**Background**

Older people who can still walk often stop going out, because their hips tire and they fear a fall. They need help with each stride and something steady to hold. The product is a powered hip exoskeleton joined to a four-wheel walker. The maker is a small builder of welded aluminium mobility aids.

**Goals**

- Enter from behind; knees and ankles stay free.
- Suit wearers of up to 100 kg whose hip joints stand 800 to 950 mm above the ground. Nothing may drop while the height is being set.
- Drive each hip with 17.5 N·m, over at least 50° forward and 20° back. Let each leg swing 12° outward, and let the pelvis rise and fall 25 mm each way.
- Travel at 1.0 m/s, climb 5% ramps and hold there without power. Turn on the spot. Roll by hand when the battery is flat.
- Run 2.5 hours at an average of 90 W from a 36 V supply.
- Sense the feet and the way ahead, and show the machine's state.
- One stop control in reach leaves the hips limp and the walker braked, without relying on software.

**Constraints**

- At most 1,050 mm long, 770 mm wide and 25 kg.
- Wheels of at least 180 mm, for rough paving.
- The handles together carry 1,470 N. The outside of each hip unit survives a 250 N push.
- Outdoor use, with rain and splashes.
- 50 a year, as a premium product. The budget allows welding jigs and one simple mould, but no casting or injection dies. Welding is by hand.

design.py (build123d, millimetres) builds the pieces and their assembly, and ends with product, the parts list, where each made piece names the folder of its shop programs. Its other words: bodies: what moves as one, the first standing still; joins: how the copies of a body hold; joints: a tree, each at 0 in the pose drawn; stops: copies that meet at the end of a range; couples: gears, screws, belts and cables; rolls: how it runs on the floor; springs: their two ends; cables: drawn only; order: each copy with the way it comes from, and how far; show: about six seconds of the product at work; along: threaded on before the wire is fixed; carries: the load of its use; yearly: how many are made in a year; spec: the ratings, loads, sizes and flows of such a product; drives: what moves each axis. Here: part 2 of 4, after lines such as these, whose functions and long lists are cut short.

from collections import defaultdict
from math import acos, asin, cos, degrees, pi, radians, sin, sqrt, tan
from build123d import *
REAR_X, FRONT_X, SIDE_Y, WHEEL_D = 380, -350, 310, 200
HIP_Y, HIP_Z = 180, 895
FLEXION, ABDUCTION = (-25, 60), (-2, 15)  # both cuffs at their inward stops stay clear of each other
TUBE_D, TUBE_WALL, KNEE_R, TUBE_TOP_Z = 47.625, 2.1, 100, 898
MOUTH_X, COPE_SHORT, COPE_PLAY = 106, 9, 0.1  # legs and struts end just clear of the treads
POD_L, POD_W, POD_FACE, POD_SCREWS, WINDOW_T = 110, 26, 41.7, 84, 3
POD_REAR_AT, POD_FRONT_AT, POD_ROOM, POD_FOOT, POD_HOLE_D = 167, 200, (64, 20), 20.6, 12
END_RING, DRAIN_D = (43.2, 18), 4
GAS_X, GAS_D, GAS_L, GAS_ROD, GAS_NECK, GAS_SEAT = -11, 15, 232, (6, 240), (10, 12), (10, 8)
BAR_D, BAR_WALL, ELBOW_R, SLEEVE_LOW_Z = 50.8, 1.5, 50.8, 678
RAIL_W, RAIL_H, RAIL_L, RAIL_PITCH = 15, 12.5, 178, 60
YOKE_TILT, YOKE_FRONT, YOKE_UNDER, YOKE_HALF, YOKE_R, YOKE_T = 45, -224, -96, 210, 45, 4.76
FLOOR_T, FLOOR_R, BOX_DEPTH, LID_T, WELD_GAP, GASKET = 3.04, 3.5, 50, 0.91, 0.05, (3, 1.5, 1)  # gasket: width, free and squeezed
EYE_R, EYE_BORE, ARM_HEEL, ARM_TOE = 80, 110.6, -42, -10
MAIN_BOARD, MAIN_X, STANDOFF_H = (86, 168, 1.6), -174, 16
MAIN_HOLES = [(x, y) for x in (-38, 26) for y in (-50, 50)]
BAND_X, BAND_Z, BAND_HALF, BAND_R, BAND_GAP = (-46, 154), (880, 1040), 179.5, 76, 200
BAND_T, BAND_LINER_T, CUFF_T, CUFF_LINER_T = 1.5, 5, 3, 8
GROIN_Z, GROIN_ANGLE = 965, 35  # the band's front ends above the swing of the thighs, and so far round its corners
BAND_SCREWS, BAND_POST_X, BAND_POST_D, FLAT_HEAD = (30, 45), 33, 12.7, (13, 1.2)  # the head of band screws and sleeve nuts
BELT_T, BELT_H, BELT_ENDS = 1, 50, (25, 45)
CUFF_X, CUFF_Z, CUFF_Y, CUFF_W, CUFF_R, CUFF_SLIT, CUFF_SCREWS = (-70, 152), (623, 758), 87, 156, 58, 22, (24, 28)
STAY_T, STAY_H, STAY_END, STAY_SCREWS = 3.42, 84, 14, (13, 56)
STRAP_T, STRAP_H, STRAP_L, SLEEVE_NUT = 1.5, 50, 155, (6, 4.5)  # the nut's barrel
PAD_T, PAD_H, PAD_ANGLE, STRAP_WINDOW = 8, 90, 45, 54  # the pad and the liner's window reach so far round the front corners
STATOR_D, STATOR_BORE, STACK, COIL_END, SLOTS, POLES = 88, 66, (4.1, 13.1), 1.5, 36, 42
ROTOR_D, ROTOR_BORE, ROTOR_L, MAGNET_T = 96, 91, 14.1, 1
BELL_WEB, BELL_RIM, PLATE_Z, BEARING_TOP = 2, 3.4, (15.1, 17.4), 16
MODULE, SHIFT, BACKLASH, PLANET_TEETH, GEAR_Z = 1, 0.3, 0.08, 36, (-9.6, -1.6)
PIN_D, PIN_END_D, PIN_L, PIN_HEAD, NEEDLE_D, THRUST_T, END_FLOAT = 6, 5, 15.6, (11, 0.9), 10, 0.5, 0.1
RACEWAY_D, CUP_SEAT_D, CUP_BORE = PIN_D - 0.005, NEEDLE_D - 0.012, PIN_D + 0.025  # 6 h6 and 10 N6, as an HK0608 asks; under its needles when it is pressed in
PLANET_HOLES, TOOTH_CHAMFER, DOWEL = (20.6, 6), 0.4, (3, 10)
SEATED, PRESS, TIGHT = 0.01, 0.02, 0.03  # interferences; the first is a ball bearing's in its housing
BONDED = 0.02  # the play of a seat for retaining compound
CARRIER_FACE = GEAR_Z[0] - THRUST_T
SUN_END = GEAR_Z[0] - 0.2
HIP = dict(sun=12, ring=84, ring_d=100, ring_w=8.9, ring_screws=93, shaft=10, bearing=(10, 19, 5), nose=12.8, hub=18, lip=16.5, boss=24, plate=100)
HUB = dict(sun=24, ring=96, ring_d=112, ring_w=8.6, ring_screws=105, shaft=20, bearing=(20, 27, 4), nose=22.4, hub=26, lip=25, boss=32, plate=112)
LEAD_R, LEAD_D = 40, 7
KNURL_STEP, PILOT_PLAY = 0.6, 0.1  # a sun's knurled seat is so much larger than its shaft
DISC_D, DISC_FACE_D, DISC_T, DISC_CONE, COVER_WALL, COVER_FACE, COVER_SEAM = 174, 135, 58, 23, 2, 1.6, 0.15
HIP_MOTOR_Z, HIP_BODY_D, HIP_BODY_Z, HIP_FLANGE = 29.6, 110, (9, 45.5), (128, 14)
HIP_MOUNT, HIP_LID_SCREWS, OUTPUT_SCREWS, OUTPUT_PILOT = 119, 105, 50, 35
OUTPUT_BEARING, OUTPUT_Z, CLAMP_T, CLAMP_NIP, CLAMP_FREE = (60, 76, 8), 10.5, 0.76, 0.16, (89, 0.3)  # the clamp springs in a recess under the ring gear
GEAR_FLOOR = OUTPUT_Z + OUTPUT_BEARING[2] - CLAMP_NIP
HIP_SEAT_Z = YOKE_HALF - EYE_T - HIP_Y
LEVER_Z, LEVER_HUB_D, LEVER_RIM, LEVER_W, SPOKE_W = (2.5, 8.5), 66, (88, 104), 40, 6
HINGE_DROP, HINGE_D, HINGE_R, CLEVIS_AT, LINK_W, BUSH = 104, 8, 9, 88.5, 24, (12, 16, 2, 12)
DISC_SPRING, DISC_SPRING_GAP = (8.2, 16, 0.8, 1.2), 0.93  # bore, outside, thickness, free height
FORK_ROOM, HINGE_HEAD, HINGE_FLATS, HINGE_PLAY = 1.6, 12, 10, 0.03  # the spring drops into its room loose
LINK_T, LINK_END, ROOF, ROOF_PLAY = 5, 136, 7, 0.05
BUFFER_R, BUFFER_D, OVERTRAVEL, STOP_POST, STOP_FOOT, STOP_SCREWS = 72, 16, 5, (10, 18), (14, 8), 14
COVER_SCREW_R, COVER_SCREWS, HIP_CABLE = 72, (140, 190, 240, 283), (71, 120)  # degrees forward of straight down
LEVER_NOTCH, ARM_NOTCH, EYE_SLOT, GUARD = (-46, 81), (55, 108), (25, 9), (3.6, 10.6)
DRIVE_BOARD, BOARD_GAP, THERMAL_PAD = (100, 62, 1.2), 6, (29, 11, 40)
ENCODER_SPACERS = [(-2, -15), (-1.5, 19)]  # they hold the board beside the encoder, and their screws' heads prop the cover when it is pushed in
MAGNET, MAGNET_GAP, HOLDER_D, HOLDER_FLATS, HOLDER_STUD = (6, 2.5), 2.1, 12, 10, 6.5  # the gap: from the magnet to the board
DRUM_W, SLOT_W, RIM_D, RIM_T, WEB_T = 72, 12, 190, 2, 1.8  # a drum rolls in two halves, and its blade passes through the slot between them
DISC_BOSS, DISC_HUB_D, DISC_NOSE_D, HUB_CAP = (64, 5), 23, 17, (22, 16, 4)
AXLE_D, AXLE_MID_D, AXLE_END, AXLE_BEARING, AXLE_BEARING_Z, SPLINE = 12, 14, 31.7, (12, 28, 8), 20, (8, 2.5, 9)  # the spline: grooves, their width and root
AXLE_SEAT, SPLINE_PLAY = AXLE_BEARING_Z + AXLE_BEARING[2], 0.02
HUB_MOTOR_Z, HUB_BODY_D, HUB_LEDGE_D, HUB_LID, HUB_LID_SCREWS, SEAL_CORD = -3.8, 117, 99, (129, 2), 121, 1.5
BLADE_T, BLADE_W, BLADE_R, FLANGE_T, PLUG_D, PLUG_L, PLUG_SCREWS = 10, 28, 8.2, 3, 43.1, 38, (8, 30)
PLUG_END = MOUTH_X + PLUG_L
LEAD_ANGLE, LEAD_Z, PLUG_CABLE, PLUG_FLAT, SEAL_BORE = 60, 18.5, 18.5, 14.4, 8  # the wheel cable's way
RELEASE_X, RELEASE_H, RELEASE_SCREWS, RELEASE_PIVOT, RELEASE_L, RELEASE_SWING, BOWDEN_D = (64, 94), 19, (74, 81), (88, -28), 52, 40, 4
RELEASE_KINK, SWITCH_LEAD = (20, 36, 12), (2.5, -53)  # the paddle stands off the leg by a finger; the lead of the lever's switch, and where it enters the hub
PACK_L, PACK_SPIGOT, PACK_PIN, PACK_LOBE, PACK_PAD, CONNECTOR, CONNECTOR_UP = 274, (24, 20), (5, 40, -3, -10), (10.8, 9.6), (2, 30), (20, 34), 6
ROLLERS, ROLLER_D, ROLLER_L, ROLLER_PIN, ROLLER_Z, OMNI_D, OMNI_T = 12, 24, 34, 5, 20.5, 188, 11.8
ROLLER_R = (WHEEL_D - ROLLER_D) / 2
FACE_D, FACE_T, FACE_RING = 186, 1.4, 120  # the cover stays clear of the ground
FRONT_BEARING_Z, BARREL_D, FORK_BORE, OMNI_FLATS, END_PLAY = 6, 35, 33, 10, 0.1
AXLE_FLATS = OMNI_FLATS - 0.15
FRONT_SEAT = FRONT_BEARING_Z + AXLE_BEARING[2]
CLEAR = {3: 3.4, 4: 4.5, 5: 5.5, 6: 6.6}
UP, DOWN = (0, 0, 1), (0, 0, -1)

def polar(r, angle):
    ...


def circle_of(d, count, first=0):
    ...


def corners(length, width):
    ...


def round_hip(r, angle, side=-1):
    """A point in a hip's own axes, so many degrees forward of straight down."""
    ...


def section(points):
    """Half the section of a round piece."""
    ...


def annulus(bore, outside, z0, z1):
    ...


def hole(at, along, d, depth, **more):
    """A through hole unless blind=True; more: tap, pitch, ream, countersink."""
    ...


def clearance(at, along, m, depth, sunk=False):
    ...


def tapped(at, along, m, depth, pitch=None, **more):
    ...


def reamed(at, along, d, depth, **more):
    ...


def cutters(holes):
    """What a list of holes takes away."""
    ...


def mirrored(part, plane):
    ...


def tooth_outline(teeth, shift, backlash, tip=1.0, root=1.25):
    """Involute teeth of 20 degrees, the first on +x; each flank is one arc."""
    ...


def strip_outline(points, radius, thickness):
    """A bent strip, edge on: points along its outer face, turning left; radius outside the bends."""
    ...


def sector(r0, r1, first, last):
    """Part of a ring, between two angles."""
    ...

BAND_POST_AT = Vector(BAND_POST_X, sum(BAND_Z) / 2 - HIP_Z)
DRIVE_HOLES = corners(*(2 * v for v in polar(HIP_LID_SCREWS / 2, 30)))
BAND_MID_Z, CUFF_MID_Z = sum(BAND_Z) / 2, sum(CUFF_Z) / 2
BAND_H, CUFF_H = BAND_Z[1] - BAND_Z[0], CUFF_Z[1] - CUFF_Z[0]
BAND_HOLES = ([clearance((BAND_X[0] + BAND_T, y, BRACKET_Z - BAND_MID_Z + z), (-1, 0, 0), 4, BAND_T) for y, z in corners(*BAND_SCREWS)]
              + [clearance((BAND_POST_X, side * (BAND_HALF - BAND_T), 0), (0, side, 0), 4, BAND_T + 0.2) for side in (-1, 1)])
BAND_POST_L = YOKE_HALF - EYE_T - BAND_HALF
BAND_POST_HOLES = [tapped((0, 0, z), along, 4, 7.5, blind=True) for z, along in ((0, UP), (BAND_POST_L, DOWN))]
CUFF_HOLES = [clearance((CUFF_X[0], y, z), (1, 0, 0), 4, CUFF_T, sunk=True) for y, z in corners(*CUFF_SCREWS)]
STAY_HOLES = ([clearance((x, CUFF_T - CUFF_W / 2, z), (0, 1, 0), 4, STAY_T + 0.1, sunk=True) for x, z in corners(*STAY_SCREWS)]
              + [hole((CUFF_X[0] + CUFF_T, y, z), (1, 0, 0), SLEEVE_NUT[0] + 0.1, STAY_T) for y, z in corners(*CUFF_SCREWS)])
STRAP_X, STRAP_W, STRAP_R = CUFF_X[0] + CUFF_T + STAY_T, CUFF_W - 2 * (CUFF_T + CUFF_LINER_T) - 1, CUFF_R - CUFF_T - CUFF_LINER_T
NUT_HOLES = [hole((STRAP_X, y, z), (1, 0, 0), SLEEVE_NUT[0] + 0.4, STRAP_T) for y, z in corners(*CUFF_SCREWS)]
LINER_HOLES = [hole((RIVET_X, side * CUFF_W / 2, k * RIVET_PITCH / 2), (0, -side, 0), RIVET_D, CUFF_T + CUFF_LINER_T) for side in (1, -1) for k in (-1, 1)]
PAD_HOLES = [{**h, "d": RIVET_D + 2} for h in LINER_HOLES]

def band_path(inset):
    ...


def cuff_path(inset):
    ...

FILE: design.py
def band_layer(inset, thickness):
    """The groin's cut-out runs down round each front corner in a straight line of the flat."""
    rise, corner = GROIN_Z - BAND_Z[0], Vector(BAND_X[0] + BAND_R, BAND_HALF - BAND_R, -BAND_H / 2)
    ramp = Solid.extrude_linear_with_rotation(Pos(corner) * sector(BAND_R - 20, BAND_R + 10, 90, 200), corner, (0, 0, rise), 90 - GROIN_ANGLE)
    with BuildPart() as layer:
        extrude(strip_outline(band_path(inset), BAND_R - inset, thickness), BAND_H / 2, both=True)
        with Locations((BAND_X[0], 0, corner.Z)):
            Box(BAND_R, 2 * corner.Y, rise, align=(Align.CENTER, Align.CENTER, Align.MIN), mode=Mode.SUBTRACT)
        add([ramp, ramp.mirror(Plane.XZ)], mode=Mode.SUBTRACT)
    return layer.part


def make_pelvic_band():
    """Its thin wings spread with about 10 N to let the wearer in; the belt then holds them shut."""
    with BuildPart() as band:
        add(band_layer(0, BAND_T))
        add(cutters(BAND_HOLES), mode=Mode.SUBTRACT)
    return band.part


def make_band_liner():
    return band_layer(BAND_T, BAND_LINER_T)


def make_belt_half():
    """Fast at a band post, and stowed folded behind the liner. Drawn out, the two halves close across the band's gap with 90 of overlap and take the hips' reaction."""
    tip = -BAND_GAP / 2 - 2
    with BuildPart() as belt:
        for start, inset in zip(BELT_ENDS, (BAND_T, BAND_T + BELT_T + 0.1)):
            back, side = band_path(inset)[-2]
            extrude(strip_outline([(start, side), (back, side), (back, tip)], BAND_R - inset, BELT_T), BELT_H / 2, both=True)
        with Locations((BAND_X[1] - BAND_T - BELT_T, tip, 0)):
            Box(BELT_T, BELT_T, BELT_H, align=(Align.CENTER, Align.MAX, Align.CENTER))
        add(cutters([clearance(BAND_HOLES[4]["at"], (0, 1, 0), 4, BELT_T)]), mode=Mode.SUBTRACT)
    return belt.part


def band_post_profile():
    return [(0, 0), (BAND_POST_D / 2, 0), (BAND_POST_D / 2, BAND_POST_L), (0, BAND_POST_L)]


def make_band_post():
    """Ties the side of the band to the yoke's eye, so that the hip's reaction goes straight into it."""
    with BuildPart() as post:
        revolve(section(band_post_profile()), Axis.Z)
        add(cutters(BAND_POST_HOLES), mode=Mode.SUBTRACT)
    return post.part


def make_thigh_cuff():
    """A shell that springs open at its slit; the hip's torque goes through stay and strap inside it."""
    with BuildPart() as cuff:
        extrude(strip_outline(cuff_path(0), CUFF_R, CUFF_T), CUFF_H / 2, both=True)
        add(cutters(CUFF_HOLES + LINER_HOLES), mode=Mode.SUBTRACT)
    return cuff.part


def stay_path():
    front, outer = CUFF_X[0] + CUFF_T, CUFF_T - CUFF_W / 2
    return [(front, CUFF_W / 2 - CUFF_R), (front, outer), (STAY_END, outer)]


def make_cuff_stay():
    """Reaches from the thigh link round the front of the thigh, under the liner. Rated torque bends it with 45 MPa at its screws, the peak with 110."""
    with BuildPart() as stay:
        extrude(strip_outline(stay_path(), CUFF_R - CUFF_T, STAY_T), STAY_H / 2, both=True)
        add(cutters(STAY_HOLES), mode=Mode.SUBTRACT)
    return stay.part


LINER_NOTCH = LINK_W + 1, CUFF_Z[1] - (HIP_Z - HINGE_DROP - LINK_END) + 1


def make_left_cuff_liner():
    with BuildPart() as liner:
        extrude(strip_outline(cuff_path(CUFF_T), CUFF_R - CUFF_T, CUFF_LINER_T), CUFF_H / 2, both=True)
        with Locations((0, -CUFF_W / 2, CUFF_H / 2)):  # the thigh link lies flush in this notch
            Box(LINER_NOTCH[0], CUFF_W / 2, 2 * LINER_NOTCH[1], mode=Mode.SUBTRACT)
        with BuildSketch(Plane.XY.offset(STRAP_WINDOW / 2)):  # in this window, open below, the strap lies on the stay
            centres = [Vector(CUFF_X[0] + CUFF_R, k * (CUFF_W / 2 - CUFF_R)) for k in (-1, 1)]
            Polygon(*centres, centres[1] + Vector(polar(2 * CUFF_R, 180 - PAD_ANGLE)), centres[0] + Vector(polar(2 * CUFF_R, 180 + PAD_ANGLE)), align=None)
        extrude(amount=-CUFF_H, mode=Mode.SUBTRACT)
        add(cutters(PAD_HOLES), mode=Mode.SUBTRACT)
    return liner.part


def make_right_cuff_liner():
    return mirrored(make_left_cuff_liner(), Plane.XZ)


PAD_R = STRAP_R - STRAP_T


def pad_path():
    reach = PAD_R * tan(radians(PAD_ANGLE / 2))
    corner = Vector(STRAP_X + STRAP_T, STRAP_W / 2 - STRAP_R + reach)
    half = [corner + Vector(polar(reach + 4, 90 - PAD_ANGLE)), corner]
    return [(p.X, p.Y) for p in half] + [(p.X, -p.Y) for p in half[::-1]]


def make_thigh_pad():
    """Covers the sleeve nuts, and spreads the peak thrust of 205 N over the front of the thigh at 25 kPa."""
    with BuildPart() as pad:
        extrude(strip_outline(pad_path(), PAD_R, PAD_T), PAD_H / 2, both=True)
    return pad.part


# ---- Motor and gear stage of a hip (HIP) or a rear wheel (HUB)

def orbit(stage):
    return MODULE * (stage["sun"] + PLANET_TEETH) / 2


def ratio(stage):
    return 1 + stage["ring"] / stage["sun"]


def first_bearing(stage):
    return BEARING_TOP - 2 * stage["bearing"][2]


def bell_profile(stage):
    """As turned; the dish between hub and rim is milled."""
    top, bore = first_bearing(stage), (stage["shaft"] + KNURL_STEP - TIGHT) / 2
    return [(bore, 0, 0.3), (ROTOR_BORE / 2 - 0.02, 0), (ROTOR_BORE / 2 - 0.02, BELL_RIM, 0.3), (stage["hub"] / 2, BELL_RIM), (stage["hub"] / 2, top - 0.6),
            (stage["nose"] / 2, top - 0.6), (stage["nose"] / 2, top), (bore, top, 0.3)]


def rotor_bell(stage):
    with BuildPart() as bell:
        revolve(section(bell_profile(stage)), Axis.Z)
        revolve(annulus(stage["hub"], ROTOR_BORE - 4.6, BELL_WEB, BELL_RIM), Axis.Z, mode=Mode.SUBTRACT)
        with PolarLocations(29, 6):
            Hole(10)
    return bell.part


def make_hip_rotor_bell():
    return rotor_bell(HIP)


def make_hub_rotor_bell():
    return rotor_bell(HUB)


HIP_SUN_TOP, HUB_SUN_TOP = BEARING_TOP - 0.3, 22
HIP_SUN_HOLES = [tapped((0, 0, HIP_SUN_TOP), DOWN, 5, HOLDER_STUD + 1, blind=True)]
MAGNET_Z = PLATE_Z[1] + BOARD_GAP - MAGNET_GAP - MAGNET[1]


def sun_profile(stage):
    tip, r, seat = MODULE * (stage["sun"] / 2 + SHIFT + 1), stage["shaft"] / 2, first_bearing(stage)
    start = [(tip, SUN_END), (tip, 0), (r + KNURL_STEP / 2, 0), (r + KNURL_STEP / 2, seat), (r, seat)]  # the bell's seat is knurled
    if stage is HUB:
        return [(AXLE_MID_D / 2 + 0.5, SUN_END)] + start + [(r, HUB_SUN_TOP, 0.4), (AXLE_MID_D / 2 + 0.5, HUB_SUN_TOP)]
    return [(0, SUN_END)] + start + [(r, HIP_SUN_TOP, 0.3), (0, HIP_SUN_TOP)]


def sun_gear(stage):
    with BuildPart() as sun:
        revolve(section([(r + 0.1 * (r > stage["shaft"] / 2 + 1), *rest) for r, *rest in sun_profile(stage)]), Axis.Z)
        with BuildSketch():
            Circle(MODULE * stage["sun"])
            add(tooth_outline(stage["sun"], SHIFT, BACKLASH), mode=Mode.SUBTRACT)
        extrude(amount=SUN_END, mode=Mode.SUBTRACT)
        if stage is HIP:
            add(cutters(HIP_SUN_HOLES), mode=Mode.SUBTRACT)
    return sun.part


def make_hip_sun_gear():
    return sun_gear(HIP)


def make_hub_sun_gear():
    return sun_gear(HUB)


HOLDER_END, HOLDER_NECK, HOLDER_TOP = BEARING_TOP - HOLDER_STUD, BEARING_TOP - 1.5, MAGNET_Z + MAGNET[1]


def holder_profile():
    body, pocket = HOLDER_D / 2, MAGNET[0] / 2 + 0.05
    return [(0, HOLDER_END), (2.5, HOLDER_END, 0.5), (2.5, HOLDER_NECK), (1.9, HOLDER_NECK), (1.9, BEARING_TOP), (body, BEARING_TOP), (body, HOLDER_TOP, 0.3),
            (pocket, HOLDER_TOP), (pocket, MAGNET_Z), (0, MAGNET_Z)]


def make_magnet_holder():
    """Brass, screwed into the sun with thread lock: it clamps the rotor's bearings, and keeps the encoder's magnet 2.8 clear of all steel."""
    with BuildPart() as holder:
        revolve(section(holder_profile()), Axis.Z)
        with Locations([(0, k * (HOLDER_FLATS + HOLDER_D) / 2, PLATE_Z[1]) for k in (-1, 1)]):
            Box(HOLDER_D, HOLDER_D, HOLDER_D, align=(Align.CENTER, Align.CENTER, Align.MIN), mode=Mode.SUBTRACT)
    return holder.part


PLANET_LIGHTENING = [hole((*at, GEAR_Z[1]), DOWN, PLANET_HOLES[1], GEAR_Z[1] - GEAR_Z[0]) for at in circle_of(PLANET_HOLES[0], 6)]


def planet_profile(stock=0):
    (low, high), bore, tip = GEAR_Z, CUP_SEAT_D / 2 - stock, MODULE * (PLANET_TEETH / 2 - SHIFT + 1) + 0.05
    return [(bore, low, 0.3), (tip, low, TOOTH_CHAMFER), (tip, high, TOOTH_CHAMFER), (bore, high, 0.3)]


def make_planet_gear():
    """Its teeth are chamfered at both ends, to find their way into ring and sun."""
    with BuildPart() as planet:
        extrude(Plane.XY.offset(GEAR_Z[0]) * tooth_outline(PLANET_TEETH, -SHIFT, BACKLASH), GEAR_Z[1] - GEAR_Z[0], dir=UP)
        revolve(section(planet_profile()), Axis.Z, mode=Mode.INTERSECT)
        add(cutters(PLANET_LIGHTENING), mode=Mode.SUBTRACT)
    return planet.part


def planet_pin_profile(stock=0):
    """Its small end is pressed into the carrier as far as the shoulder, which sets the planet's end float."""
    under, race, end = GEAR_Z[1] + END_FLOAT, RACEWAY_D / 2 + stock, (PIN_END_D + TIGHT) / 2 + stock
    return [(0, under - PIN_L), (end, under - PIN_L, 0.4), (end, CARRIER_FACE), (race, CARRIER_FACE), (race, under), (PIN_HEAD[0] / 2, under),
            (PIN_HEAD[0] / 2, under + PIN_HEAD[1]), (0, under + PIN_HEAD[1])]


def make_planet_pin():
    with BuildPart() as pin:
        revolve(section(planet_pin_profile()), Axis.Z)
    return pin.part


def ring_spaces(stage):
    return Rot(0, 0, 180 / stage["ring"]) * tooth_outline(stage["ring"], -SHIFT, -BACKLASH, 1.25, 0.8)


def ring_profile(stage):
    bore, outside, low = MODULE * (stage["ring"] / 2 - SHIFT - 1), (stage["ring_d"] - PILOT_PLAY) / 2, GEAR_Z[1] - stage["ring_w"]
    recess, lift = CLAMP_FREE[0] / 2, low + CLAMP_FREE[1]
    under = [(bore, lift), (recess, lift), (recess, low)] if stage is HIP else [(bore, low)]
    return under + [(outside, low, 0.4), (outside, GEAR_Z[1], 0.4), (bore, GEAR_Z[1])]


def dowel_hole(circle, z, depth):
    """For the dowel that clocks a ring gear or a stator plate in its housing."""
    return hole((-circle / 2, 0, z), DOWN, DOWEL[0] + 0.1, depth)


def ring_holes(stage):
    return [tapped((*at, GEAR_Z[1]), DOWN, 3, stage["ring_w"]) for at in circle_of(stage["ring_screws"], 6, 30)] + [dowel_hole(stage["ring_screws"], GEAR_Z[1], stage["ring_w"])]


def ring_gear(stage):
    with BuildPart() as ring:
        revolve(section(ring_profile(stage)), Axis.Z)
        extrude(ring_spaces(stage), 2 * stage["ring_w"], both=True, mode=Mode.SUBTRACT)
        add(cutters(ring_holes(stage)), mode=Mode.SUBTRACT)
    return ring.part


def make_hip_ring_gear():
    return ring_gear(HIP)


def make_hub_ring_gear():
    return ring_gear(HUB)


def stator_plate_profile(stage):
    """As turned; the dish between bearing boss and stator seat is milled."""
    (under, top), seat, bore, low = PLATE_Z, STATOR_BORE / 2 - 0.02, (stage["bearing"][1] + 0.02) / 2, first_bearing(stage)
    pilot, flange = (stage["plate"] - PILOT_PLAY) / 2, HIP_BODY_Z[1] - HIP_MOTOR_Z
    rim = [(pilot, under, 0.3), (pilot, flange), (HIP_BODY_D / 2, flange), (HIP_BODY_D / 2, top)] if stage is HIP else [(pilot, under, 0.3), (pilot, top)]
    return ([(seat - 2, low), (seat - 2, STACK[0]), (seat, STACK[0], 0.4), (seat, STACK[1]), (seat + 1.5, STACK[1]), (seat + 1.5, under)] + rim
            + [(stage["lip"] / 2, top), (stage["lip"] / 2, BEARING_TOP), (bore, BEARING_TOP), (bore, low, 0.3)])


def stator_plate_holes(stage):
    screws = HIP_LID_SCREWS if stage is HIP else stage["ring_screws"]
    spacers = [tapped((*at, PLATE_Z[1]), DOWN, 3, PLATE_Z[1] - PLATE_Z[0]) for at in ENCODER_SPACERS if stage is HIP]
    return [clearance((*at, PLATE_Z[1]), DOWN, 3, PLATE_Z[1] - PLATE_Z[0]) for at in circle_of(screws, 6, 30)] + [dowel_hole(screws, PLATE_Z[1], PLATE_Z[1] - PLATE_Z[0])] + spacers


def stator_plate(stage):
    with BuildPart() as plate:
        revolve(section(stator_plate_profile(stage)), Axis.Z)
        revolve(annulus(stage["boss"], STATOR_BORE - 4.04, 0, PLATE_Z[0]), Axis.Z, mode=Mode.SUBTRACT)
        add(cutters(stator_plate_holes(stage)), mode=Mode.SUBTRACT)
        with BuildSketch(Plane.XY.offset(PLATE_Z[0])):  # the way out for the stator's leads
            if stage is HIP:
                with Locations((0, LEAD_R)):
                    SlotOverall(2 * LEAD_D, LEAD_D)
            else:
                with Locations((LEAD_R + LEAD_D / 2, 0)):
                    SlotCenterToCenter(LEAD_D, LEAD_D + 2)
        extrude(amount=PLATE_Z[1], mode=Mode.SUBTRACT)
    return plate.part


def make_hip_motor_lid():
    return stator_plate(HIP)


def make_hub_stator_plate():
    return stator_plate(HUB)


def pin_holes(stage, thickness):
    return [reamed((*at, CARRIER_FACE), DOWN, PIN_END_D, thickness) for at in circle_of(2 * orbit(stage), 3)]


HIP_CARRIER_T, HUB_CARRIER_T = CARRIER_FACE + HIP_MOTOR_Z - OUTPUT_Z, 4.5
HIP_CARRIER_HOLES = pin_holes(HIP, HIP_CARRIER_T) + [tapped((*at, CARRIER_FACE), DOWN, 5, HIP_CARRIER_T) for at in circle_of(OUTPUT_SCREWS, 6, 30)]
HUB_CARRIER_HOLES = pin_holes(HUB, HUB_CARRIER_T) + [hole((*at, CARRIER_FACE), DOWN, 18, HUB_CARRIER_T) for at in circle_of(48, 3, 60)]


def hip_carrier_profile():
    low, shoulder, seat = CARRIER_FACE - HIP_CARRIER_T, OUTPUT_Z + OUTPUT_BEARING[2] - HIP_MOTOR_Z, (OUTPUT_BEARING[0] - BONDED) / 2
    return [(OUTPUT_PILOT / 2, low, 0.4), (seat, low, 0.4), (seat, shoulder), (seat + 2.5, shoulder), (seat + 2.5, CARRIER_FACE), (OUTPUT_PILOT / 2, CARRIER_FACE)]


def make_hip_carrier():
    """The output screws draw its face on to the torque sensor's hub. The bearing's inner ring is bonded on, and the thin lip only locates it."""
    with BuildPart() as carrier:
        revolve(section(hip_carrier_profile()), Axis.Z)
        add(cutters(HIP_CARRIER_HOLES), mode=Mode.SUBTRACT)
    return carrier.part


def hub_carrier_profile():
    """Pressed over a knurl on the axle."""
    low, back, bore, rim = -AXLE_BEARING_Z - HUB_MOTOR_Z, CARRIER_FACE - HUB_CARRIER_T, AXLE_D / 2 - 0.015, orbit(HUB) + 7
    return [(bore, low, 0.3), (DISC_NOSE_D / 2, low), (DISC_NOSE_D / 2, back), (rim, back, 0.4), (rim, CARRIER_FACE), (bore, CARRIER_FACE, 0.4)]


def make_hub_carrier():
    with BuildPart() as carrier:
        revolve(section(hub_carrier_profile()), Axis.Z)
        add(cutters(HUB_CARRIER_HOLES), mode=Mode.SUBTRACT)
    return carrier.part


# ---- Hip

def hip_housing_profile():
    (low, top), body, bore = HIP_BODY_Z, HIP_BODY_D / 2, HIP["ring_d"] / 2
    seat, floor, (flange, under) = (OUTPUT_BEARING[1] - PRESS) / 2, GEAR_FLOOR, HIP_FLANGE
    return [(seat - 2.5, low), (body - 3, low, 0.5), (body - 3, under), (flange / 2, under, 0.5), (flange / 2, HIP_SEAT_Z), (body, HIP_SEAT_Z), (body, top, 0.3),
            (bore, top, 0.3), (bore, floor), (seat, floor, 0.4), (seat, OUTPUT_Z), (seat - 2.5, OUTPUT_Z)]


HIP_DOWELS = [(-HIP["ring_screws"] / 2, 0, GEAR_FLOOR, 5.5), (-HIP_LID_SCREWS / 2, 0, HIP_BODY_Z[1], 8.5)]  # mouth and depth
HIP_HOUSING_HOLES = ([clearance((*at, HIP_BODY_Z[0]), UP, 3, GEAR_FLOOR - HIP_BODY_Z[0], sunk=True) for at in circle_of(HIP["ring_screws"], 6, 30)]
                     + [tapped((*at, HIP_FLANGE[1]), UP, 4, HIP_SEAT_Z - HIP_FLANGE[1]) for at in circle_of(HIP_MOUNT, 8, 22.5)]
                     + [tapped((*at, HIP_BODY_Z[1]), DOWN, 3, 7.5, blind=True) for at in circle_of(HIP_LID_SCREWS, 6, 30)]
                     + [reamed(at, DOWN, DOWEL[0] - PRESS, depth, blind=True) for *at, depth in HIP_DOWELS])


def make_hip_housing():
    with BuildPart() as housing:
        revolve(section(hip_housing_profile()), Axis.Z)
        add(cutters(HIP_HOUSING_HOLES), mode=Mode.SUBTRACT)
    return housing.part


def make_bearing_clamp():
    """A spring plate under the ring gear. The output bearing's outer ring stands proud of its seat and bends it, which presses the ring down with 1.2 to 3.2 kN."""
    with BuildPart() as clamp:
        with BuildSketch():
            Circle(HIP["ring_d"] / 2 - 0.4)
            Circle(OUTPUT_BEARING[1] / 2 - 2.5, mode=Mode.SUBTRACT)
            with Locations(circle_of(HIP["ring_screws"], 6, 30) + [HIP_DOWELS[0][:2]]):
                Circle(CLEAR[3] / 2, mode=Mode.SUBTRACT)
        extrude(amount=CLAMP_T)
    return clamp.part


CLEVIS = -LINK_W / 2 - BUSH[2], LINK_W / 2 + BUSH[2] + FORK_ROOM
SENSOR_HOLES = [clearance((*at, LEVER_Z[0]), UP, 5, OUTPUT_Z - LEVER_Z[0], sunk=True) for at in circle_of(OUTPUT_SCREWS, 6, 0)]
CLEVIS_HOLES = [reamed((k * LEVER_W / 2, -HINGE_DROP, 0), (-k, 0, 0), d, LEVER_W / 4, countersink=d + 0.8) for k, d in ((-1, HINGE_D), (1, HINGE_HEAD))]


def make_torque_sensor():
    """The hip's output lever: four gauged spokes between hub and rim, and the clevis of the abduction hinge."""
    (low, high), floor, end = LEVER_Z, HINGE_DROP - HINGE_R - ROOF_PLAY, HINGE_DROP + HINGE_R
    with BuildPart() as lever:
        with BuildSketch(Plane.XY.offset(low)) as plate:
            Circle(LEVER_RIM[1] / 2)
            Rectangle(LEVER_W, CLEVIS_AT + 3, align=(Align.CENTER, Align.MAX))
            fillet(plate.vertices().filter_by_position(Axis.Y, -LEVER_RIM[1] / 2, -LEVER_W), 12)
            with BuildSketch(mode=Mode.SUBTRACT) as windows:
                Circle(LEVER_RIM[0] / 2)
                Circle(LEVER_HUB_D / 2, mode=Mode.SUBTRACT)
                for turn in (45, -45):
                    Rectangle(LEVER_RIM[1], SPOKE_W, rotation=turn, mode=Mode.SUBTRACT)
                fillet(windows.vertices(), 3.4)
        extrude(amount=high - low)
        with BuildSketch() as clevis:
            with Locations((0, -CLEVIS_AT)):
                Rectangle(LEVER_W, end - CLEVIS_AT, align=(Align.CENTER, Align.MAX))
            fillet(clevis.vertices().group_by(Axis.Y)[0], 4)
            with Locations((CLEVIS[0], -floor)):
                Rectangle(CLEVIS[1] - CLEVIS[0], LEVER_W, align=(Align.MIN, Align.MAX), mode=Mode.SUBTRACT)
            with Locations([(x - k * 3.3, -floor - 1) for x, k in zip(CLEVIS, (-1, 1))]):
                Circle(3.3, mode=Mode.SUBTRACT)
        extrude(amount=high)
        extrude(clevis.sketch, -HINGE_R)
        pilot = OUTPUT_PILOT / 2 - 0.015
        revolve(section([(0, high), (LEVER_HUB_D / 2, high), (LEVER_HUB_D / 2, OUTPUT_Z), (pilot, OUTPUT_Z), (pilot, OUTPUT_Z + 2), (0, OUTPUT_Z + 2)]), Axis.Z)
        add(cutters(SENSOR_HOLES + CLEVIS_HOLES), mode=Mode.SUBTRACT)
    return lever.part


HINGE_SHOULDER, HINGE_THREAD = LINK_W / 2 + BUSH[2] + DISC_SPRING_GAP, (-LEVER_W / 2 - 10, 1.5 - LEVER_W / 2)
HINGE_TOP = LEVER_W / 2 + 4


def hinge_pin_profile():
    shank, head, (end, neck) = (HINGE_D - HINGE_PLAY) / 2, (HINGE_HEAD - HINGE_PLAY) / 2, HINGE_THREAD
    return [(0, end), (3, end, 0.7), (3, neck - 2), (2.25, neck - 2), (2.25, neck), (shank, neck, 0.5), (shank, HINGE_SHOULDER), (head, HINGE_SHOULDER), (head, HINGE_TOP, 0.4), (0, HINGE_TOP)]


def make_hinge_pin():
    """Its head slides through one ear on to the disc spring; the lock nut draws it in and sets the friction."""
    with BuildPart() as pin:
        revolve(section(hinge_pin_profile()), Axis.Z)
        with Locations([(0, k * (HINGE_FLATS + HINGE_HEAD) / 2, LEVER_W / 2) for k in (-1, 1)]):
            Box(HINGE_HEAD, HINGE_HEAD, HINGE_HEAD, align=(Align.CENTER, Align.CENTER, Align.MIN), mode=Mode.SUBTRACT)
    return pin.part


HIP_STOP_HOLES = [tapped((0, 0, 0), DOWN, 5, 9, blind=True), tapped((STOP_SCREWS, 0, 0), DOWN, 5, STOP_FOOT[1])]


def make_hip_stop():
    """A post on a foot, screwed inside the yoke's eye; the lever meets its urethane ring. It bears the drive's peak torque at 50 MPa."""
    with BuildPart() as stop:
        with BuildSketch():
            with Locations((STOP_SCREWS / 2, 0)):
                SlotCenterToCenter(STOP_SCREWS, STOP_FOOT[0])
        extrude(amount=-STOP_FOOT[1])
        revolve(section([(0, -STOP_POST[1]), (STOP_POST[0] / 2, -STOP_POST[1]), (STOP_POST[0] / 2, 0), (0, 0)]), Axis.Z)
        add(cutters(HIP_STOP_HOLES), mode=Mode.SUBTRACT)
    return stop.part


LINK_FACE = CUFF_Y + CUFF_W / 2 - CUFF_T - STAY_T - HIP_Y
LINK_HOLES = [tapped((x, CUFF_MID_Z - HIP_Z + HINGE_DROP + y, LINK_FACE), DOWN, 4, LINK_T) for x, y in corners(*STAY_SCREWS)]
LINK_EYE = [reamed((LINK_W / 2, 0, 0), (-1, 0, 0), BUSH[0], LINK_W)]

def make_thigh_link():
    """Hangs on the hinge pin; the two flats of its roof are the abduction stops."""
    ridge, eaves = ([Vector(polar(HINGE_R, 90 - a)) + Vector(polar(k * out, -a)) for a, k in zip(ABDUCTION, (-1, 1))] for out in (ROOF / 2, ROOF))
    back = LINK_FACE - LINK_T
    with BuildPart() as link:
        with BuildSketch(Plane((0, 0, 0), UP, (-1, 0, 0))) as side:
            with BuildLine():
                Polyline(*ridge, eaves[1], (HINGE_R, -7), (LINK_FACE, -27), (LINK_FACE, -LINK_END), (back, -LINK_END), (back, -20), (eaves[0].X - 1, -4), eaves[0], close=True)
            make_face()
            for corner in ((HINGE_R, -7), (LINK_FACE, -27), (back, -20), (eaves[0].X - 1, -4)):
                fillet(side.vertices().sort_by_distance(corner)[0], 7)
        extrude(amount=LINK_W / 2, both=True)
        add(cutters(LINK_HOLES + LINK_EYE), mode=Mode.SUBTRACT)
    return link.part


GUARD_HALF, GUARD_AT = (LEVER_NOTCH[1] - ARM_NOTCH[0]) / 2 - 0.5, (LEVER_NOTCH[1] + ARM_NOTCH[0]) / 2


def rim_sector(r0, r1, angles, z):
    return Plane.XY.offset(z) * sector(r0, r1, -90 - angles[1], -90 - angles[0])


def make_left_hip_cover():
    r, shoulder, arm = DISC_D / 2, DISC_T - DISC_CONE, YOKE_HALF - HIP_Y
    rim = COVER_FACE + COVER_SEAM
    outside = [(r, rim), (r, shoulder), (DISC_FACE_D / 2, DISC_T), (0, DISC_T)]
    with BuildPart() as cover:
        with BuildSketch(Plane.XY.offset(arm)):
            with Locations([round_hip(COVER_SCREW_R, a) for a in COVER_SCREWS]):
                Circle(4.5)
        extrude(amount=DISC_T)
        revolve(annulus(2 * EYE_R - 3.6, 2 * EYE_R - 0.4, arm + GASKET[2], DISC_T), Axis.Z)  # lands on a gasket and shuts the board in
        revolve(annulus(2 * EYE_R - 3.6, DISC_D, shoulder + 2, DISC_T), Axis.Z)
        revolve(section([(0, 0), (r - 1, 0), (r - 1, shoulder), (DISC_FACE_D / 2 - 1, DISC_T), (0, DISC_T)]), Axis.Z, mode=Mode.INTERSECT)
        revolve(section(outside + [(0, DISC_T - COVER_FACE), (DISC_FACE_D / 2 - 1.2, DISC_T - COVER_FACE), (r - COVER_WALL, shoulder - 0.8), (r - COVER_WALL, rim)]), Axis.Z)
        for angles, depth in ((LEVER_NOTCH, LEVER_Z[1] + 1), (ARM_NOTCH, arm + 0.4)):
            extrude(rim_sector(r - 5, r + 5, angles, 0), depth, dir=UP, mode=Mode.SUBTRACT)
        add(cutters([hole((*round_hip(COVER_SCREW_R, a), arm), UP, 4, 7) for a in COVER_SCREWS]), mode=Mode.SUBTRACT)
    return cover.part


def make_right_hip_cover():
    return mirrored(make_left_hip_cover(), Plane.YZ)


def make_left_hip_shield():
    """Closes the disc toward the wearer."""
    r = DISC_D / 2
    with BuildPart() as shield:
        revolve(section([(0, 0), (r, 0, 0.4), (r, COVER_FACE), (0, COVER_FACE)]), Axis.Z)
        with BuildSketch(Plane.XY.offset(COVER_FACE)):
            with Locations([round_hip(COVER_SCREW_R, a) for a in COVER_SCREWS]):
                Circle(4.5)
        extrude(amount=HIP_SEAT_Z - COVER_FACE)
        extrude(rim_sector(r - COVER_WALL, r, (LEVER_NOTCH[1], ARM_NOTCH[1] - 14), COVER_FACE), HIP_SEAT_Z - COVER_FACE - 0.4, dir=UP)
        add(cutters([clearance((*round_hip(COVER_SCREW_R, a), 0), UP, 3, HIP_SEAT_Z, sunk=True) for a in COVER_SCREWS]), mode=Mode.SUBTRACT)
        add(cutters([hole(BAND_POST_AT, UP, BAND_POST_D + 0.8, COVER_FACE)]), mode=Mode.SUBTRACT)
    return shield.part


def make_right_hip_shield():
    return mirrored(make_left_hip_shield(), Plane.YZ)


def make_finger_guard():
    """Closes the disc's rim between lever and yoke arm, beside the forward buffer."""
    with BuildPart() as guard:
        extrude(sector(DISC_D / 2 - GUARD[0], DISC_D / 2, -GUARD_HALF, GUARD_HALF), GUARD[1], dir=DOWN)
    return guard.part


def bare_board(size, holes):
    with BuildPart() as board:
        with BuildSketch():
            RectangleRounded(*size[:2], 3)
            with Locations(holes):
                Circle(1.6, mode=Mode.SUBTRACT)
        extrude(amount=size[2])
    return board.part


def make_drive_board():
    return bare_board(DRIVE_BOARD, DRIVE_HOLES + [(x, -y) for x, y in ENCODER_SPACERS])  # in a hip it lies face down


def make_main_board():
    return bare_board(MAIN_BOARD, MAIN_HOLES)


# ---- Twin wheels

TREAD_Z = SLOT_W / 2, DRUM_W / 2
CAP_Z = DRUM_W / 2 - HUB_CAP[2]
CAP_HOLES = [clearance((0, 0, DRUM_W / 2), DOWN, 6, HUB_CAP[2], sunk=True)]


def cap_rim(play=0):
    """The hub cap's edge, from its foot to the drum's face."""
    face, foot = (d / 2 + play for d in HUB_CAP[:2])
    return [(foot, CAP_Z), (foot, DRUM_W / 2 - face + foot), (face, DRUM_W / 2)]


def cap_profile():
    return [(0, CAP_Z), *cap_rim(), (0, DRUM_W / 2)]


def make_hub_cap():
    """Lies flush in a drum's face, and clamps that half of the wheel against its bearing."""
    with BuildPart() as cap:
        revolve(section(cap_profile()), Axis.Z)
        add(cutters(CAP_HOLES), mode=Mode.SUBTRACT)
    return cap.part


def spline(play=0):
    """The rear axle's end: its round-bottomed grooves bear the drive's peak torque on one disc at 90 MPa."""
    count, width, root = SPLINE
    with BuildSketch() as end:
        Circle(AXLE_D / 2 + play)
        with PolarLocations((root + AXLE_D) / 2, count):
            SlotOverall(AXLE_D - 2 * play, width - 2 * play, mode=Mode.SUBTRACT)
    return end.sketch


def disc_profile():
    """As turned; the dish is milled and the spline broached."""
    r, bore = RIM_D / 2 - 0.02, SPLINE[2] / 2
    return [(bore, TREAD_Z[0]), (r, TREAD_Z[0], 0.4), (r, TREAD_Z[1]), *cap_rim(0.1)[::-1], (bore, CAP_Z)]


def make_wheel_disc():
    (inner, face), rim, hole_shape = TREAD_Z, RIM_D / 2 - RIM_T, spline(SPLINE_PLAY)
    boss = face - DISC_BOSS[1]
    with BuildPart() as disc:
        revolve(section(disc_profile()), Axis.Z)
        revolve(section([(0, inner), (rim, inner), (rim, face - WEB_T), (DISC_BOSS[0] / 2, face - WEB_T), (DISC_BOSS[0] / 2, boss), (DISC_HUB_D / 2, boss),
                         (DISC_HUB_D / 2, AXLE_SEAT + 0.6), (DISC_NOSE_D / 2, AXLE_SEAT + 0.6), (DISC_NOSE_D / 2, AXLE_SEAT), (0, AXLE_SEAT)]), Axis.Z, mode=Mode.SUBTRACT)
        extrude(hole_shape, face, dir=UP, mode=Mode.SUBTRACT)
    return disc.part


def make_tyre():
    inner, face = TREAD_Z
    with BuildPart() as tyre:
        revolve(section([(RIM_D / 2, inner), (WHEEL_D / 2, inner, 0.6), (WHEEL_D / 2, face, 0.6), (RIM_D / 2, face)]), Axis.Z)
    return tyre.part


def make_wheel_face():
    """The plain face of a front drum; its ring stands on the omni wheel."""
    face, r, ring = DRUM_W / 2, FACE_D / 2, FACE_RING / 2
    back, wheel, lip = face - FACE_T, ROLLER_Z + OMNI_T / 2, ROLLER_Z + ROLLER_D / 2 + 0.6
    with BuildPart() as cover:
        revolve(section([*cap_rim(), (r, face, 0.4), (r, lip), (r - 1.6, lip), (r - 1.6, back), (ring, back), (ring, wheel), (ring - 1.2, wheel), (ring - 1.2, back),
                         (DISC_HUB_D / 2 + 3, back), (DISC_HUB_D / 2 + 3, CAP_Z)]), Axis.Z)
    return cover.part


REAR_SHOULDER, SPLINE_Z, FLAT_Z, STAGGER = HUB_MOTOR_Z + CARRIER_FACE, AXLE_SEAT - 0.5, FRONT_SEAT + 0.5, 180 / ROLLERS
AXLE_HOLES = [tapped((0, 0, k * AXLE_END), (0, 0, -k), 6, 13.5, blind=True) for k in (-1, 1)]


def axle_profile(low, high):
    """With its two shoulders."""
    r, mid = AXLE_D / 2, AXLE_MID_D / 2
    return [(0, -AXLE_END), (r, -AXLE_END, 0.5), (r, low), (mid, low), (mid, high), (r, high), (r, AXLE_END, 0.5), (0, AXLE_END)]


def make_rear_axle():
    """Splined at both ends for the wheel discs."""
    end = spline()
    with BuildPart() as shaft:
        revolve(section(axle_profile(REAR_SHOULDER, AXLE_BEARING_Z)), Axis.Z)
        for k in (-1, 1):
            with BuildSketch(Plane.XY.offset(k * SPLINE_Z)):
                Circle(AXLE_D)
                add(end, mode=Mode.SUBTRACT)
            extrude(amount=k * AXLE_D, mode=Mode.SUBTRACT)
        add(cutters(AXLE_HOLES), mode=Mode.SUBTRACT)
    return shaft.part


def make_front_axle():
    """The flats at its two ends stand half a roller's pitch apart, so that one row of rollers is always on the ground."""
    with BuildPart() as shaft:
        revolve(section(axle_profile(-FRONT_BEARING_Z, FRONT_BEARING_Z)), Axis.Z)
        for k, turn in ((1, 0), (-1, STAGGER)):
            with BuildSketch(Plane.XY.offset(k * FLAT_Z)):
                Circle(AXLE_D)
                Rectangle(3 * AXLE_D, AXLE_FLATS, rotation=turn, mode=Mode.SUBTRACT)
            extrude(amount=k * AXLE_END, mode=Mode.SUBTRACT)
        add(cutters(AXLE_HOLES), mode=Mode.SUBTRACT)
    return shaft.part


FLANGE_X = MOUTH_X - FLANGE_T
PLUG_WAYS = [Vector(0, -1, k).normalized() for k in (-1, 1)]


def plug_holes(bore):
    return [tapped(Vector(MOUTH_X + x, 0, 0) + out * (PLUG_D / 2), -out, 5, (PLUG_D - bore) / 2 + 0.5) for x in PLUG_SCREWS for out in PLUG_WAYS]


def blade_outline(root_d):
    """From a round body to the flange."""
    with BuildSketch() as blade:
        Circle(root_d / 2)
        Rectangle(FLANGE_X, BLADE_W, align=(Align.MIN, Align.CENTER))
        with Locations((FLANGE_X, 0)):
            Rectangle(FLANGE_T, BLADE_W + 2 * BLADE_R + 1, align=(Align.MIN, Align.CENTER))
        fillet([v for v in blade.vertices() if abs(abs(v.Y) - BLADE_W / 2) < 0.01], BLADE_R)
    return blade.sketch


def plug_section(bore):
    """Flange and hollow plug, round x."""
    return Rot(0, 90, 0) * section([(0, FLANGE_X), (TUBE_D / 2, FLANGE_X), (TUBE_D / 2, MOUTH_X), (PLUG_D / 2, MOUTH_X), (PLUG_D / 2, PLUG_END, 1),
                                    (bore / 2, PLUG_END, 0.5), (bore / 2, MOUTH_X), (0, MOUTH_X)])


FORK_HOLES = plug_holes(FORK_BORE) + [hole((FLANGE_X, -10, 9), (1, 0, 0), DRAIN_D, FLANGE_T)]


def make_front_fork():
    """Plugs into a strut, and carries the front axle's bearings between the two omni wheels."""
    blade, seat, floor = blade_outline(BARREL_D), (AXLE_BEARING[1] - SEATED) / 2, FRONT_BEARING_Z - END_PLAY
    half = [(11, floor), (seat, floor), (seat, FRONT_SEAT - 0.5), (seat + 0.5, FRONT_SEAT), (0, FRONT_SEAT)]
    with BuildPart() as fork:
        extrude(blade, BLADE_T / 2, both=True)
        Cylinder(BARREL_D / 2, 2 * FRONT_SEAT)
        revolve(plug_section(FORK_BORE), Axis.X)
        revolve(section([(r, -z) for r, z in half[::-1]] + half), Axis.Z, mode=Mode.SUBTRACT)
        add(cutters(FORK_HOLES), mode=Mode.SUBTRACT)
    return fork.part


LEDGE_Z = HUB_MOTOR_Z + GEAR_Z[1], HUB_MOTOR_Z + PLATE_Z[0]
HUB_LUGS = circle_of(HUB_LID_SCREWS, 4, 45)
HUB_DOWELS = [((*polar(HUB["ring_screws"] / 2, 180), LEDGE_Z[0]), UP, 6), ((*polar(HUB["ring_screws"] / 2, 180 + LEAD_ANGLE), LEDGE_Z[1]), DOWN, 7.7)]  # mouth, way and depth
HUB_HOUSING_HOLES = ([clearance((*at, LEDGE_Z[1]), DOWN, 3, LEDGE_Z[1] - LEDGE_Z[0]) for at in circle_of(HUB["ring_screws"], 6, 30)]
                     + [tapped((*at, k * AXLE_SEAT), (0, 0, -k), 3, 7.5, blind=True) for at in HUB_LUGS for k in (-1, 1)]
                     + [reamed(at, along, DOWEL[0] - PRESS, depth, blind=True) for at, along, depth in HUB_DOWELS])
HUB_SIDE_HOLES = (plug_holes(PACK_SPIGOT[0])
                  + [hole((*polar(HUB_BODY_D / 2 + 1, a), LEAD_Z), (*polar(-1, a), 0), d, 4) for a, d in ((LEAD_ANGLE, SEAL_BORE), (-LEAD_ANGLE, BOWDEN_D), SWITCH_LEAD[::-1])]
                  + [tapped((x, -BLADE_W / 2, 0), (0, 1, 0), 3, 8, blind=True) for x in RELEASE_SCREWS]
                  + [hole((MOUTH_X, PLUG_CABLE, 0), (-1, 0, 0), SEAL_BORE, FLANGE_T + BLADE_R), reamed((PLUG_END + PACK_PIN[3], PACK_PIN[2], PLUG_D / 2), DOWN, PACK_PIN[0] - PRESS, PLUG_D)]
                  + [hole((POD_REAR_AT - POD_SCREWS / 2, 0, k * PLUG_D / 2), (0, 0, -k), 4, 1, blind=True) for k in (-1, 1)])  # room for the tip of the radar pod's screw


def hub_outline():
    with BuildSketch() as outline:
        Circle(HUB_BODY_D / 2)
        with Locations(HUB_LUGS):
            Circle(4)
        fillet([v for v in outline.vertices() if abs(Vector(v).length - HUB_BODY_D / 2) < 0.01 and abs(v.Y) > 0.01], BLADE_R)
    return outline.sketch


def make_hub_housing():
    """Stands inside a rear drum; its blade passes between the treads and plugs into the leg, where it holds the pack."""
    body, blade, bore, ledge = hub_outline(), blade_outline(HUB_BODY_D), HUB["ring_d"] / 2, HUB_LEDGE_D / 2
    with BuildPart() as housing:
        extrude(body, AXLE_SEAT, both=True)
        extrude(blade, BLADE_T / 2, both=True)
        revolve(plug_section(PACK_SPIGOT[0]), Axis.X)
        with Locations((MOUTH_X, PLUG_FLAT, 0)):  # the wheel cable lies on this flat
            Box(PLUG_L, PLUG_D, PLUG_D, align=(Align.MIN, Align.MIN, Align.CENTER), mode=Mode.SUBTRACT)
        revolve(section([(0, -AXLE_SEAT), (bore + 0.6, -AXLE_SEAT), (bore, 0.6 - AXLE_SEAT), (bore, LEDGE_Z[0]), (ledge, LEDGE_Z[0]), (ledge, LEDGE_Z[1]), (bore, LEDGE_Z[1]),
                         (bore, AXLE_SEAT - 0.6), (bore + 0.6, AXLE_SEAT), (0, AXLE_SEAT)]), Axis.Z, mode=Mode.SUBTRACT)
        add(cutters(HUB_HOUSING_HOLES + HUB_SIDE_HOLES), mode=Mode.SUBTRACT)
    return housing.part


LID_PILOT_Z, LID_BOSS_D, SEAL_GROOVE = AXLE_SEAT - 4.2, 33, (HUB["ring_d"] - 2.4, 2)
SEAL_Z = AXLE_SEAT - 2
HUB_LID_HOLES = [clearance((*at, AXLE_SEAT + HUB_LID[1]), DOWN, 3, HUB_LID[1]) for at in HUB_LUGS]


def hub_lid_profile():
    """As turned; the dish between boss and pilot is milled."""
    top, pilot, seat, lip = AXLE_SEAT + HUB_LID[1], (HUB["ring_d"] - PILOT_PLAY) / 2, (AXLE_BEARING[1] - SEATED) / 2, AXLE_BEARING_Z - 1.2
    (root, width) = SEAL_GROOVE
    return [(seat - 2, lip), (LID_BOSS_D / 2, lip), (LID_BOSS_D / 2, LID_PILOT_Z), (pilot, LID_PILOT_Z, 0.4), (pilot, SEAL_Z - width / 2), (root / 2, SEAL_Z - width / 2),
            (root / 2, SEAL_Z + width / 2), (pilot, SEAL_Z + width / 2), (pilot, AXLE_SEAT), (HUB_LID[0] / 2, AXLE_SEAT), (HUB_LID[0] / 2, top, 0.4),
            (seat, top, 0.5), (seat, AXLE_BEARING_Z), (seat - 2, AXLE_BEARING_Z)]


def make_hub_lid():
    with BuildPart() as lid:
        revolve(section(hub_lid_profile()), Axis.Z)
        revolve(annulus(LID_BOSS_D, SEAL_GROOVE[0] - 3.6, 0, AXLE_SEAT), Axis.Z, mode=Mode.SUBTRACT)
        add(cutters(HUB_LID_HOLES), mode=Mode.SUBTRACT)
    return lid.part


# ---- Bought parts

def make_ring(bore, outside, width, z=0):
    with BuildPart() as ring:
        revolve(annulus(bore, outside, z, z + width), Axis.Z)
    return ring.part


def make_race(seat, track, width):
    """One ring of a ball bearing; its seat has broken edges."""
    return make_turned([(seat / 2, 0, 0.2), (track / 2, 0), (track / 2, width), (seat / 2, width, 0.2)])


def make_turned(points):
    with BuildPart() as part:
        revolve(section(points), Axis.Z)
    return part.part


def make_disc_spring():
    bore, outside, thickness, free = DISC_SPRING
    low = (DISC_SPRING_GAP - free) / 2
    return make_turned([(outside / 2, low), (outside / 2, low + thickness), (bore / 2, low + free), (bore / 2, low + free - thickness)])


def make_dowel(d, length):
    return make_turned([(0, 0), (d / 2, 0, 0.1 * d), (d / 2, length, 0.1 * d), (0, length)])


def make_block(length, width, height, corner=1):
    with BuildPart() as block:
        with BuildSketch():
            RectangleRounded(length, width, corner)
        extrude(amount=height)
    return block.part


def make_screw(kind, m, length):
    """ISO4762 cap, ISO7380 button or ISO10642 countersunk head."""
    r = m / 2
    if kind == "ISO4762":
        head, top, key = {3: 2.75, 4: 3.5, 5: 4.25, 6: 5}[m], m, {3: 2.5, 4: 3, 5: 4, 6: 5}[m]
        points = [(r, 0), (head, 0), (head, top, 0.1 * m)]
    elif kind == "ISO7380":
        head, top, key = {3: 2.85, 4: 3.8, 5: 4.75, 6: 5.25}[m], 0.55 * m, {3: 2, 4: 2.5, 5: 3, 6: 4}[m]
        points = [(r, 0), (head, 0), (head, 0.15 * top), (0.82 * head, 0.62 * top), (0.5 * head, top)]
    else:
        top, key = 0, {3: 2, 4: 2.5, 5: 3, 6: 4}[m]
        points = [(r, -0.62 * m), (1.12 * m, 0)]
    with BuildPart() as screw:
        revolve(section([(0, -length), (r, -length, 0.1 * m), *points, (0, top)]), Axis.Z)
        with BuildSketch(Plane.XY.offset(top)):
            RegularPolygon(key / 2, 6, major_radius=False)
        extrude(amount=-0.4 * m, mode=Mode.SUBTRACT)
    return screw.part


def make_band_screw(length):
    head, thickness = FLAT_HEAD
    with BuildPart() as screw:
        revolve(section([(0, -length), (2, -length, 0.4), (2, 0), (head / 2, 0), (head / 2, thickness, 0.5), (0, thickness)]), Axis.Z)
        with BuildSketch(Plane.XY.offset(thickness)):
            RegularPolygon(1.25, 6, major_radius=False)
        extrude(amount=-2, mode=Mode.SUBTRACT)
    return screw.part


def make_hexagon(flats, height, bore, collar=0):
    with BuildPart() as nut:
        with BuildSketch():
            RegularPolygon(flats / 2, 6, major_radius=False)
        extrude(amount=height)
        if collar:
            revolve(annulus(bore, flats - 1, height, height + collar), Axis.Z)
        Hole(bore / 2)
    return nut.part


def make_elbow():
    with BuildPart() as elbow:
        with BuildSketch(Plane.XZ):
            with Locations((ELBOW_R, 0)):
                Circle(BAR_D / 2)
                Circle(BAR_D / 2 - 1.65, mode=Mode.SUBTRACT)
        revolve(axis=Axis.Z, revolution_arc=90)
    return elbow.part


def make_stator():
    low, high = STACK
    with BuildPart() as stator:
        with BuildSketch(Plane.XY.offset(low)):
            Circle(STATOR_BORE / 2 + 2)
            with PolarLocations(STATOR_BORE / 2 + 1, SLOTS):
                Rectangle((STATOR_D - STATOR_BORE) / 2 - 1.05, 3.4, align=(Align.MIN, Align.CENTER))
            Circle(STATOR_BORE / 2, mode=Mode.SUBTRACT)
        extrude(amount=high - low)
        with BuildSketch(Plane.XY.offset(low - COIL_END)):
            with PolarLocations(STATOR_BORE / 2 + 6, SLOTS):
                Rectangle(7, 5.6)
        extrude(amount=high - low + 2 * COIL_END)
    return stator.part


def make_rotor():
    with BuildPart() as rotor:
        revolve(annulus(ROTOR_BORE, ROTOR_D, 0, ROTOR_L), Axis.Z)
        with BuildSketch(Plane.XY.offset(BELL_RIM)):
            with PolarLocations(ROTOR_BORE / 2, POLES):
                Rectangle(2 * MAGNET_T, 5.4)
        extrude(amount=ROTOR_L - BELL_RIM - 0.4)
    return rotor.part


BRAKE_FLANGE_T = 2


def make_brake_body():
    low, flange = PLATE_Z[1], HUB["plate"] / 2 - 0.4
    with BuildPart() as brake:
        revolve(section([(14, low), (flange, low), (flange, low + BRAKE_FLANGE_T), (38, low + BRAKE_FLANGE_T), (38, low + 13.6), (17.5, low + 13.6),
                         (17.5, low + 4.4), (31, low + 4.4), (31, low + 2), (14, low + 2)]), Axis.Z)
        with Locations(circle_of(HUB["ring_screws"], 6, 30)):
            Hole(CLEAR[3] / 2)
        with Locations((flange, 0, low)):
            Box(2 * (flange - 38.5), LEAD_D + 2, 10, mode=Mode.SUBTRACT)
    return brake.part


def make_brake_disc():
    bore, low = (HUB["shaft"] - TIGHT) / 2, PLATE_Z[1]
    return make_turned([(bore, BEARING_TOP), (HUB["nose"] / 2, BEARING_TOP), (HUB["nose"] / 2, low + 0.4), (13, low + 0.4), (13, low + 2.2),
                        (30, low + 2.2), (30, low + 4.2), (13, low + 4.2), (13, HUB_SUN_TOP), (bore, HUB_SUN_TOP)])


def make_battery():
    """Three 18650 cells abreast, with a flat on top (+x) for the wheel cable; a pin through its spigot holds it at that angle."""
    (spigot, length), (pin, _, pin_x, pin_z), (centre, lobe) = PACK_SPIGOT, PACK_PIN, PACK_LOBE
    with BuildPart() as pack:
        with BuildSketch() as cells:
            RegularPolygon(centre / 2 + lobe, 3, major_radius=False, rotation=180)
            fillet(cells.vertices(), lobe)
        extrude(amount=PACK_L)
        revolve(section([(0, -length), (spigot / 2 - 0.05, -length, 1), (spigot / 2 - 0.05, 0), (0, 0)]), Axis.Z)
        add(cutters([hole((pin_x, spigot / 2, pin_z), (0, -1, 0), pin - PRESS, spigot)]), mode=Mode.SUBTRACT)
    return pack.part


def make_pack_pad():
    """On a lobe of the pack; the tube squeezes it by a third."""
    lobe, (thickness, length) = PACK_LOBE[1], PACK_PAD
    with BuildPart() as pad:
        extrude(sector(lobe, lobe + thickness, -30, 30), length, dir=DOWN)
    return pad.part


def make_omni_wheel():
    """The hub of one row of rollers, with their pins."""
    low = ROLLER_Z - OMNI_T / 2
    with BuildPart() as wheel:
        with BuildSketch(Plane.XY.offset(low)):
            Circle(OMNI_D / 2)
            with PolarLocations(ROLLER_R - ROLLER_D / 2 - 0.5, ROLLERS):
                Rectangle(ROLLER_D, ROLLER_L + 1, align=(Align.MIN, Align.CENTER), mode=Mode.SUBTRACT)
            with PolarLocations(38, 6):
                Circle(15, mode=Mode.SUBTRACT)
        extrude(amount=OMNI_T)
        with Locations((0, 0, ROLLER_Z)), PolarLocations(ROLLER_R, ROLLERS):
            Cylinder(ROLLER_PIN / 2, ROLLER_L + 2, rotation=(90, 0, 0))
        revolve(section([(0, FRONT_SEAT), (DISC_NOSE_D / 2, FRONT_SEAT), (DISC_NOSE_D / 2, low), (DISC_HUB_D / 2 + 3, low), (DISC_HUB_D / 2 + 3, CAP_Z), (0, CAP_Z)]), Axis.Z)
        with BuildSketch():
            Circle(AXLE_D / 2 + 0.02)
            Rectangle(2 * AXLE_D, OMNI_FLATS, mode=Mode.INTERSECT)
        extrude(amount=CAP_Z, mode=Mode.SUBTRACT)
        revolve(section([(0, FRONT_SEAT), (AXLE_D / 2 + 0.02, FRONT_SEAT), (AXLE_D / 2 + 0.02, FLAT_Z + 0.5), (0, FLAT_Z + 0.5)]), Axis.Z, mode=Mode.SUBTRACT)
    return wheel.part


def make_omni_roller():
    """Its barrel follows the wheel's circle."""
    half, bore = ROLLER_L / 2, ROLLER_PIN / 2 + 0.03
    end = sqrt((WHEEL_D / 2) ** 2 - half ** 2) - ROLLER_R
    with BuildPart() as roller:
        with BuildSketch(Plane.XZ):
            with BuildLine():
                Polyline((end, half), (bore, half), (bore, -half), (end, -half))
                ThreePointArc((end, -half), (ROLLER_D / 2, 0), (end, half))
            make_face()
        revolve(axis=Axis.Z)
    return roller.part


def make_release_body():
    """Under the hub's blade; the lever swings between the two walls of its slot."""
    (start, end), pivot = RELEASE_X, Vector(RELEASE_PIVOT)
    upper, lower = (pivot + Vector(polar(3, a)) for a in (90, -90 - RELEASE_SWING))
    with BuildPart() as body:
        with BuildSketch():
            with Locations((start, -BLADE_W / 2)):
                Rectangle(end - start, RELEASE_H, align=(Align.MIN, Align.MAX))
        extrude(amount=BLADE_T / 2 - 0.5, both=True)
        with BuildSketch():
            Polygon(upper, pivot, lower, lower + Vector(polar(20, -RELEASE_SWING)), upper + Vector(20, 0), align=None)
            with Locations(pivot):
                Circle(3.1)
                Circle(1.5, mode=Mode.SUBTRACT)
        extrude(amount=2.05, both=True, mode=Mode.SUBTRACT)
        add(cutters([clearance((x, -BLADE_W / 2, 0), (0, -1, 0), 3, RELEASE_H) for x in RELEASE_SCREWS]), mode=Mode.SUBTRACT)
    return body.part


def make_release_lever():
    knee, heel, drop = RELEASE_KINK
    with BuildPart() as lever:
        with BuildSketch():
            for start, end in (((0, 0), (knee, 0)), ((knee, 0), (heel, -drop))):
                SlotArc(Edge.make_line(start, end), 6)
            Circle(1.53, mode=Mode.SUBTRACT)
        extrude(amount=2, both=True)
        with BuildSketch():
            SlotArc(Edge.make_line((heel, -drop), (RELEASE_L, -drop)), 6)
        extrude(amount=10, both=True)
    return lever.part


def make_gas_body():
    (neck, length), top, bore = GAS_NECK, -END_RING[1], GAS_ROD[0] / 2 + 0.03
    return make_turned([(0, top - GAS_L), (GAS_D / 2, top - GAS_L, 1), (GAS_D / 2, top), (neck / 2, top), (neck / 2, top + length, 0.5), (bore, top + length), (bore, top - GAS_L + 3), (0, top - GAS_L + 3)])


def make_thigh_strap():
    """Closed round the thigh inside the cuff, and held to the stay in front: it pulls the thigh forward."""
    with BuildPart() as strap:
        with BuildSketch():
            with Locations((STRAP_X + STRAP_L / 2, 0)):
                RectangleRounded(STRAP_L, STRAP_W, STRAP_R)
                RectangleRounded(STRAP_L - 2 * STRAP_T, STRAP_W - 2 * STRAP_T, PAD_R, mode=Mode.SUBTRACT)
        extrude(amount=STRAP_H / 2, both=True)
        add(cutters(NUT_HOLES), mode=Mode.SUBTRACT)
    return strap.part


def make_sleeve_nut():
    (barrel, length), (flange, thickness) = SLEEVE_NUT, FLAT_HEAD
    return make_turned([(2, -length), (barrel / 2, -length), (barrel / 2, 0), (flange / 2, 0), (flange / 2, thickness, 0.5), (2, thickness)])


def rail_outline(play=0):
    with BuildSketch() as rail:
        Rectangle(RAIL_H + play, RAIL_W + 2 * play, align=(Align.MIN, Align.CENTER))
        with Locations([(8, k * (RAIL_W / 2 + 1.5)) for k in (-1, 1)]):
            Circle(3.2 - play, mode=Mode.SUBTRACT)
    return rail.sketch
